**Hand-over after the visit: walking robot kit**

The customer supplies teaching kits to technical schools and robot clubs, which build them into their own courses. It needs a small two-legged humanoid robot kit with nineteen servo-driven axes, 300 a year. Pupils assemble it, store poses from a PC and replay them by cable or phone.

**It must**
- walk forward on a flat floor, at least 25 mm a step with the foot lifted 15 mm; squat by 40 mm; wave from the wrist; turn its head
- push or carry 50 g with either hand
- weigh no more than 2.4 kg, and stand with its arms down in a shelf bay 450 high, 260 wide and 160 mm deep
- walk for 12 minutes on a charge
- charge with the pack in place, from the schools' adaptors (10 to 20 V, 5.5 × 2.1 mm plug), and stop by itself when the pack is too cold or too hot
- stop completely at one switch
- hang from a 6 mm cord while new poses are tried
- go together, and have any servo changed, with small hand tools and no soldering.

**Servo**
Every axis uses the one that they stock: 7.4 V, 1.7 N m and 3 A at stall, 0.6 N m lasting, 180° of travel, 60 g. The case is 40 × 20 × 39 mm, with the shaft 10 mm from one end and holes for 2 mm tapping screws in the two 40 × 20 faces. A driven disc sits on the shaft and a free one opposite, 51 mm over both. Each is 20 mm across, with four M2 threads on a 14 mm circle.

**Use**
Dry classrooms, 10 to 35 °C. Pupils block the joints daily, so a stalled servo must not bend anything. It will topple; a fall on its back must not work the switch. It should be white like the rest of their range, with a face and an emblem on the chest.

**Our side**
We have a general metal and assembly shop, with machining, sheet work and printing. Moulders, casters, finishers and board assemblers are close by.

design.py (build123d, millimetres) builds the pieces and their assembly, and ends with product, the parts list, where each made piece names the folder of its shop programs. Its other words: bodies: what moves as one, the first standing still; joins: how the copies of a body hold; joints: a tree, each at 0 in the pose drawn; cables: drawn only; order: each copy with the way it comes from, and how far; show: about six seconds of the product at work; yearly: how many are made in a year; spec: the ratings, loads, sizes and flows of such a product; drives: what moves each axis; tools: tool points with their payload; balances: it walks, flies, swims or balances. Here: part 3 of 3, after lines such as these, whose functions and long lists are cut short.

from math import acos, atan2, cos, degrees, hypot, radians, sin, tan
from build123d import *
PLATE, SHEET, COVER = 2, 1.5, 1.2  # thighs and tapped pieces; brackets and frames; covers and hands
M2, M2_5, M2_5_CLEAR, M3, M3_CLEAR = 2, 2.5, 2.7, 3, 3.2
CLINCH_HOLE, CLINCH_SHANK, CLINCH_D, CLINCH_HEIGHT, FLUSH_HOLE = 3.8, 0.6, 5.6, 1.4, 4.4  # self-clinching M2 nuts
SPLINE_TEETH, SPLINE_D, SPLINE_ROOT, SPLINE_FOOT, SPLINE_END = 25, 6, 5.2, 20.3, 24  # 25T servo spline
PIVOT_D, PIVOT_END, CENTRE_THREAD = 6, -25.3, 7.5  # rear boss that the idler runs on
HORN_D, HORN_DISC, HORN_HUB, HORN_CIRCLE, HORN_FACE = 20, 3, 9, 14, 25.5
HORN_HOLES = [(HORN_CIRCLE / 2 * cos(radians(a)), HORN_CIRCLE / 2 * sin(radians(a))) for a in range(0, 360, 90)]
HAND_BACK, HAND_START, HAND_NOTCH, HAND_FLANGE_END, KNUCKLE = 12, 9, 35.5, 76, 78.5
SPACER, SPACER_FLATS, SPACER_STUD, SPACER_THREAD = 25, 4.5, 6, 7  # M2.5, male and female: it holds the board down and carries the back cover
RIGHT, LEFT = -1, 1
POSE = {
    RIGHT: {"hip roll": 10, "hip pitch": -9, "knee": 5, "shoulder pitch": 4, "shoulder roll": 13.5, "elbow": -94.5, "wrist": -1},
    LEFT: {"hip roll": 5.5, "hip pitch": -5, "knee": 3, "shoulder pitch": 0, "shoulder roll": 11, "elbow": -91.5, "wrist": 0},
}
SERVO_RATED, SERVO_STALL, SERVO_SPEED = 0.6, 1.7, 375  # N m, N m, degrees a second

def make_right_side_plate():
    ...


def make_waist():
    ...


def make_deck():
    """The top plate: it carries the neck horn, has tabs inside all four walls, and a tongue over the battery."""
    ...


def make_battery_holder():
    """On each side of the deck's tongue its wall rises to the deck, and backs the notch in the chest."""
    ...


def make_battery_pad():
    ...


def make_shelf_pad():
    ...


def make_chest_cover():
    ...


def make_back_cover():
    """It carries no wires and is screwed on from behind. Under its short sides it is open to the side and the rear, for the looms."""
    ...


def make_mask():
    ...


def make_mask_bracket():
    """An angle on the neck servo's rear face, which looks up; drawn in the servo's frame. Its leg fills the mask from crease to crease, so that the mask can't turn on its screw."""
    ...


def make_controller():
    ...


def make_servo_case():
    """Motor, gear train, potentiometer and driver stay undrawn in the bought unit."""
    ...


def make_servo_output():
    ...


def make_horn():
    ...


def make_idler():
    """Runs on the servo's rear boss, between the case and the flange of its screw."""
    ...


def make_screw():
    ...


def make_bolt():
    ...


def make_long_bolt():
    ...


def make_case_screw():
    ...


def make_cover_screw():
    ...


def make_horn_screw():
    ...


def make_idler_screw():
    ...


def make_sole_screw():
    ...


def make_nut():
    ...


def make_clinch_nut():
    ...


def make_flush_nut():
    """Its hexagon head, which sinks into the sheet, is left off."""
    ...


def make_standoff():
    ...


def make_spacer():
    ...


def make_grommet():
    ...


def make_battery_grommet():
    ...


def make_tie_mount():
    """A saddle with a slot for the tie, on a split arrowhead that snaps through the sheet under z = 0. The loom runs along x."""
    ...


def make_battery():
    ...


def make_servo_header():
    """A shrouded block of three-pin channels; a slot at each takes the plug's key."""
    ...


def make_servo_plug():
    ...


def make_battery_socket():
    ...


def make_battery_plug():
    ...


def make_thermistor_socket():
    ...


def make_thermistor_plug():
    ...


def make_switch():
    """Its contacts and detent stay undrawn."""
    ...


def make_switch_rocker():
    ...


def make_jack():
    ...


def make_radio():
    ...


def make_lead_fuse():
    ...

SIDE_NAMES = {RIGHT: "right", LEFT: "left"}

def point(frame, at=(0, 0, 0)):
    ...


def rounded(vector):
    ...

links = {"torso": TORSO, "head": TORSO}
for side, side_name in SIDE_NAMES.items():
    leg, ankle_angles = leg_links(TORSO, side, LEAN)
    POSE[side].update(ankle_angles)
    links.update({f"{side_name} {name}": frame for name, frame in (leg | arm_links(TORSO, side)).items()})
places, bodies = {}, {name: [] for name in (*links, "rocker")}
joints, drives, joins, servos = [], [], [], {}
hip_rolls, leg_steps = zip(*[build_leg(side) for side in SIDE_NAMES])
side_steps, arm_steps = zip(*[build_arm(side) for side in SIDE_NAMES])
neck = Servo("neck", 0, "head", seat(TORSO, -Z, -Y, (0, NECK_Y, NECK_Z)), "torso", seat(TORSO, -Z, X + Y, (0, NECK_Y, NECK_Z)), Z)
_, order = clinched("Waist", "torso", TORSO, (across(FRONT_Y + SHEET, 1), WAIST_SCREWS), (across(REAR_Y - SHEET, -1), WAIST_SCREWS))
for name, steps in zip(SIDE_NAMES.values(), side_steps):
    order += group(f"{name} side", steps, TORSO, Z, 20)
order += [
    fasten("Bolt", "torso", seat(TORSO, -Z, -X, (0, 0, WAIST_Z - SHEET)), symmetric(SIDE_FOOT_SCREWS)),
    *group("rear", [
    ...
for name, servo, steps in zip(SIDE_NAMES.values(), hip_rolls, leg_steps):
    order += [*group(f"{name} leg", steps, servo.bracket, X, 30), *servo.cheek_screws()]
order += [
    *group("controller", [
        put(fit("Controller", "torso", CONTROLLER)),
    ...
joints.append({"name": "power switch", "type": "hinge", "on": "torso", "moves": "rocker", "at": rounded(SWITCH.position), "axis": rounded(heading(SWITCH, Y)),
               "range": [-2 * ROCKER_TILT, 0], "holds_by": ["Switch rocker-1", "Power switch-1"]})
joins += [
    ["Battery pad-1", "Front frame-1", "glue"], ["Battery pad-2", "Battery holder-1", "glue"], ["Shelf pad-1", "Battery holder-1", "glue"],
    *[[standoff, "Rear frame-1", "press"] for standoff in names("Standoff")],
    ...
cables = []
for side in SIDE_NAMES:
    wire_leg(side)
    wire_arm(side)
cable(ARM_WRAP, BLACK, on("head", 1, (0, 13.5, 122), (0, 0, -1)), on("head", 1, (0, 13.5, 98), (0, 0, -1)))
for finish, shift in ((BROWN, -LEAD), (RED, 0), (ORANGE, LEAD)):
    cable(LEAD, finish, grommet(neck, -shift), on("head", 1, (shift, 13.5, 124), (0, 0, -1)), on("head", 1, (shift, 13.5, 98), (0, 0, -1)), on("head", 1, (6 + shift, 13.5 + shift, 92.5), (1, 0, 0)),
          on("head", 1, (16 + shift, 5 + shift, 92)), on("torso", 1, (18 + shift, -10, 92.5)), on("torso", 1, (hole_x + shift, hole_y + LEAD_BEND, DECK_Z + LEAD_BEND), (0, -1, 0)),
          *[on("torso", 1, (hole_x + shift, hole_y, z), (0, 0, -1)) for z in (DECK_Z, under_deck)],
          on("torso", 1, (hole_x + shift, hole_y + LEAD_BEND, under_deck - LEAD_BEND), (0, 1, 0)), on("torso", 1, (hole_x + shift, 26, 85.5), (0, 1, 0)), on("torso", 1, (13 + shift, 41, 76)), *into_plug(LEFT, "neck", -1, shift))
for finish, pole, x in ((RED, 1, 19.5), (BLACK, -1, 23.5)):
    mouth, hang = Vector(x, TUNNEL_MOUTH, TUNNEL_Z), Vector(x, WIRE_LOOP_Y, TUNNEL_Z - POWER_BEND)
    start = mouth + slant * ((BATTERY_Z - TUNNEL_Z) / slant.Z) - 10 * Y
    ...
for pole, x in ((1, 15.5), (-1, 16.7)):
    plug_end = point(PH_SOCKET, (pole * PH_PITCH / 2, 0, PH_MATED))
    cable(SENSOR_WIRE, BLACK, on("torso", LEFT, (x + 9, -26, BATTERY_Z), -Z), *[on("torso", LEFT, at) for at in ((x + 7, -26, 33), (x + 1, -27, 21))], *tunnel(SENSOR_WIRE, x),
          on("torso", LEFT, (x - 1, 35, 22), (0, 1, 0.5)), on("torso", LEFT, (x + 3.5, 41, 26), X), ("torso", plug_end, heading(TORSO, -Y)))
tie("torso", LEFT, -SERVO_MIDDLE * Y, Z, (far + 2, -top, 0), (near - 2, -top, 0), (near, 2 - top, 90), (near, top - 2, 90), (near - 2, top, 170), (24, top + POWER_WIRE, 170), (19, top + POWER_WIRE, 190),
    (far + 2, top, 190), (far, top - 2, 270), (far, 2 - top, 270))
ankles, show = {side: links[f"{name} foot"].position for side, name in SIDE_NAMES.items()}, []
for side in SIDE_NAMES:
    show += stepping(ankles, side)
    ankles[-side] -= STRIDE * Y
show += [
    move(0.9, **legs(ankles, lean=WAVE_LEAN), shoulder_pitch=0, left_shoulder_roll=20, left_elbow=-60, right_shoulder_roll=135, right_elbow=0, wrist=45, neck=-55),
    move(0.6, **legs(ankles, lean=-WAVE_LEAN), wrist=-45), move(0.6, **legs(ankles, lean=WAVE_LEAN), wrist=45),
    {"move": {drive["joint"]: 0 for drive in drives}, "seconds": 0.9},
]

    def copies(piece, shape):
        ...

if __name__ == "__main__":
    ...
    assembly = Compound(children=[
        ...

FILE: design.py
        *copies("Right side plate", make_right_side_plate()),  # Right side plate
        *copies("Waist", make_waist()),  # Waist
        *copies("Deck", make_deck()),  # Deck
        *copies("Battery holder", make_battery_holder()),  # Battery holder
        *copies("Battery pad", make_battery_pad()),  # Battery pad
        *copies("Shelf pad", make_shelf_pad()),  # Shelf pad
        *copies("Chest cover", make_chest_cover()),  # Chest cover
        *copies("Back cover", make_back_cover()),  # Back cover
        *copies("Mask", make_mask()),  # Mask
        *copies("Mask bracket", make_mask_bracket()),  # Mask bracket
        *copies("Controller", make_controller()),  # Controller
        *copies("Servo case", make_servo_case()),  # Servo case
        *copies("Servo output", make_servo_output()),  # Servo output
        *copies("Horn", make_horn()),  # Horn
        *copies("Idler", make_idler()),  # Idler
        *copies("Screw", make_screw()),  # Screw
        *copies("Bolt", make_bolt()),  # Bolt
        *copies("Long bolt", make_long_bolt()),  # Long bolt
        *copies("Nut", make_nut()),  # Nut
        *copies("Clinch nut", make_clinch_nut()),  # Clinch nut
        *copies("Flush nut", make_flush_nut()),  # Flush nut
        *copies("Case screw", make_case_screw()),  # Case screw
        *copies("Sole screw", make_sole_screw()),  # Sole screw
        *copies("Cover screw", make_cover_screw()),  # Cover screw
        *copies("Horn screw", make_horn_screw()),  # Horn screw
        *copies("Idler screw", make_idler_screw()),  # Idler screw
        *copies("Standoff", make_standoff()),  # Standoff
        *copies("Spacer", make_spacer()),  # Spacer
        *copies("Grommet", make_grommet()),  # Grommet
        *copies("Battery grommet", make_battery_grommet()),  # Battery grommet
        *copies("Tie mount", make_tie_mount()),  # Tie mount
        *copies("Servo header", make_servo_header()),  # Servo header
        *copies("Servo plug", make_servo_plug()),  # Servo plug
        *copies("Battery", make_battery()),  # Battery
        *copies("Battery socket", make_battery_socket()),  # Battery socket
        *copies("Battery plug", make_battery_plug()),  # Battery plug
        *copies("Thermistor socket", make_thermistor_socket()),  # Thermistor socket
        *copies("Thermistor plug", make_thermistor_plug()),  # Thermistor plug
        *copies("Power switch", make_switch()),  # Power switch
        *copies("Switch rocker", make_switch_rocker()),  # Switch rocker
        *copies("Charge socket", make_jack()),  # Charge socket
        *copies("Radio", make_radio()),  # Radio
        *copies("Lead fuse", make_lead_fuse()),  # Lead fuse
    ])


def sheet_piece(name):
    return {"folder": name.lower().replace(" ", "_"), "material": "aluminium 5052-H32", "finish": "#f2f1e8 paint"}


def tapped(d, pitch, x, y, start, end, male=False):
    return {"male": male, "d": d, "pitch": pitch, "from": [x, y, start], "to": [x, y, end]}


SERVO = "digital two-shaft robot servo, metal gears, 6 to 8.4 V, 1.7 N m, 3 A at stall, with its lead"
ROCKER_SWITCH = "rocker switch 21 x 15 with solder pins, 12 V 20 A"
product = {
    "name": "19-servo biped robot kit",
    "yearly": 300,
    "pieces": {
        **{name: sheet_piece(name) for name in (
            "Yoke", "Servo holder", "Left thigh", "Right thigh", "Inner shin plate", "Outer shin plate", "Shin armour", "Foot mount", "Servo seat", "Foot", "Left hand", "Right hand",
            "Front frame", "Rear frame", "Left side plate", "Right side plate", "Waist", "Deck", "Battery holder", "Chest cover", "Back cover", "Mask", "Mask bracket")},
        "Battery pad": {"folder": "battery_pad", "material": "foam", "finish": "black rubber"},
        "Shelf pad": {"folder": "shelf_pad", "material": "foam", "finish": "black rubber"},
        "Controller": {"folder": "controller", "material": "FR4", "finish": "green plastic"},
        "Servo case": {"bought": SERVO, "material": "PA6-GF30", "finish": "black plastic", "grams": 54, "threads": [tapped(M3, 0.5, 0, 0, PIVOT_END, PIVOT_END + CENTRE_THREAD)]},
        "Servo output": {"bought": SERVO, "material": "steel C45", "finish": "steel", "grams": 6, "threads": [tapped(M3, 0.5, 0, 0, SPLINE_END, SPLINE_END - CENTRE_THREAD)]},
        "Horn": {"bought": "25T servo disc horn, 20 mm, anodised", "material": "aluminium 6061-T6", "finish": "black paint", "grams": 2.5,
                 "threads": [tapped(M2, 0.4, x, y, HORN_FACE, HORN_FACE - HORN_DISC) for x, y in HORN_HOLES]},
        "Idler": {"bought": "servo idler disc, 20 mm, anodised", "material": "aluminium 6061-T6", "finish": "black paint", "grams": 2.3,
                  "threads": [tapped(M2, 0.4, x, y, -HORN_FACE, HORN_DISC - HORN_FACE) for x, y in HORN_HOLES]},
        "Screw": {"bought": "ISO7045 M2x4"},
        "Bolt": {"bought": "ISO7045 M2x5"},
        "Long bolt": {"bought": "ISO7045 M2x6"},
        "Nut": {"bought": "ISO4032 M2"},
        "Clinch nut": {"bought": "self-clinching nut M2, low profile, for a 3.8 hole", "material": "stainless steel 303", "finish": "steel", "grams": 0.3,
                       "threads": [tapped(M2, 0.4, 0, 0, CLINCH_HEIGHT, -CLINCH_SHANK)]},
        "Flush nut": {"bought": "self-clinching flush nut M2, for a 4.4 hole in 1.5 sheet", "material": "stainless steel 303", "finish": "steel", "grams": 0.15,
                      "threads": [tapped(M2, 0.4, 0, 0, 0, -SHEET)]},
        "Case screw": {"bought": "TAPPING 2x6"},
        "Sole screw": {"bought": "countersunk screw M2x4, cross recess, ISO 7046", "material": "cold-heading steel C10C", "finish": "zinc steel", "grams": 0.1, "threads": [tapped(M2, 0.4, 0, 0, -1.2, -4, male=True)]},
        "Cover screw": {"bought": "ISO7045 M2.5x5"},
        "Horn screw": {"bought": "ISO7380 M3x6", "finish": "blackened steel"},
        "Idler screw": {"bought": "flanged button head screw M3x6, ISO 7380-2", "material": "bolt steel 23MnB4", "finish": "zinc steel", "grams": 0.6, "threads": [tapped(M3, 0.5, 0, 0, 0, -6, male=True)]},
        "Standoff": {"bought": "STANDOFF M2.5x4"},

        "Spacer": {"bought": "hexagon spacer M2.5 x 25, male and female, 4.5 across flats", "material": "brass C360", "finish": "brass", "grams": 3.5,
                   "threads": [tapped(M2_5, 0.45, 0, 0, 0, -SPACER_STUD, male=True), tapped(M2_5, 0.45, 0, 0, SPACER, SPACER - SPACER_THREAD)]},
        "Grommet": {"bought": "split grommet for a 9.5 hole in 2 mm sheet, bore 6.5", "material": "rubber", "finish": "black rubber", "grams": 0.4},
        "Battery grommet": {"bought": "split oval grommet for a 22 x 10 slot in 1.5 mm sheet, bore 19 x 7", "material": "rubber", "finish": "black rubber", "grams": 0.8},
        "Tie mount": {"bought": "push-in cable tie mount for a 4.8 hole in 1.5 mm sheet, a cord grip with its 2.5 tie", "material": "PA6", "finish": "black plastic", "grams": 0.2},
        "Servo header": {"bought": "shrouded servo pin header, 3 x 12, 2.54 pitch, 3 A a pin", "material": "PBT-GF30", "finish": "black plastic", "grams": 3},
        "Servo plug": {"bought": "keyed three-pin servo plug, 2.54 pitch, 3 A", "material": "PA6", "finish": "black plastic", "grams": 0.5},
        "Battery": {"bought": "lithium-polymer battery pack 2S 7.4 V 1500 mAh 45C, with balancing protection board (60 A) and thermistor (NTC 10k, B 3950) on a lead of its own", "finish": "#2a56a8 plastic", "grams": 95},
        "Battery socket": {"bought": "XT60PW board connector, 30 A, 60 A peak", "material": "PA6", "finish": "yellow plastic", "grams": 4},
        "Battery plug": {"bought": "XT60U cable plug, 30 A, 60 A peak", "material": "PA6", "finish": "yellow plastic", "grams": 3},
        "Thermistor socket": {"bought": "JST PH board connector B2B-PH-K-S, 2 poles, 2 A", "material": "PA6", "finish": "white plastic", "grams": 0.1},
        "Thermistor plug": {"bought": "JST PH cable plug PHR-2, 2 poles, 2 A", "material": "PA6", "finish": "white plastic", "grams": 0.1},
        "Power switch": {"bought": ROCKER_SWITCH, "material": "PA6", "finish": "black plastic", "grams": 3},
        "Switch rocker": {"bought": ROCKER_SWITCH, "material": "PA6", "finish": "black plastic", "grams": 1},
        "Charge socket": {"bought": "upright DC barrel socket 5.5 x 2.1 with solder pins, 24 V 2 A", "material": "PBT-GF30", "finish": "black plastic", "grams": 1.5},
        "Radio": {"bought": "Bluetooth serial module RN4871 with antenna, 3.3 V 15 mA", "material": "FR4", "finish": "steel", "grams": 0.5},
        "Lead fuse": {"bought": "resettable fuse, size 1812, holds 1.5 A, trips at 3 A, for 12 V and faults up to 100 A", "material": "FR4", "finish": "black plastic", "grams": 0.05},
    },
    "bodies": bodies,
    "joints": joints,
    # On one leg, with the torso leaning out and that arm stretched, the hip roll servo holds 0.53 N m and the knee 0.59, of 0.6 lasting.
    # With an upright torso and hanging arms the hip would hold 0.8 N m, so no stored motion stands so
    "drives": drives,
    "joins": joins,
    # The hands don't grip: the payload is what one can push or carry on its thumb flanges, an estimate
    "tools": [{"on": f"{name.title()} hand-1", "at": rounded(point(links[f"{name} hand"], (0, 0, -KNUCKLE))), "payload_kg": 0.05} for name in SIDE_NAMES.values()],
    "balances": True,  # it walks by stored poses, with no balance sensor
    "cables": cables,
    "order": order,
    "show": show,
    # A hand or a knock can load a joint only until its servo gives way, at the stall torque
    "spec": {"grams": 2000, "volts": 7.4, "loads": [{"joint": f"left {joint}", "newton_metres": SERVO_STALL} for joint in POSE[LEFT]]},
}
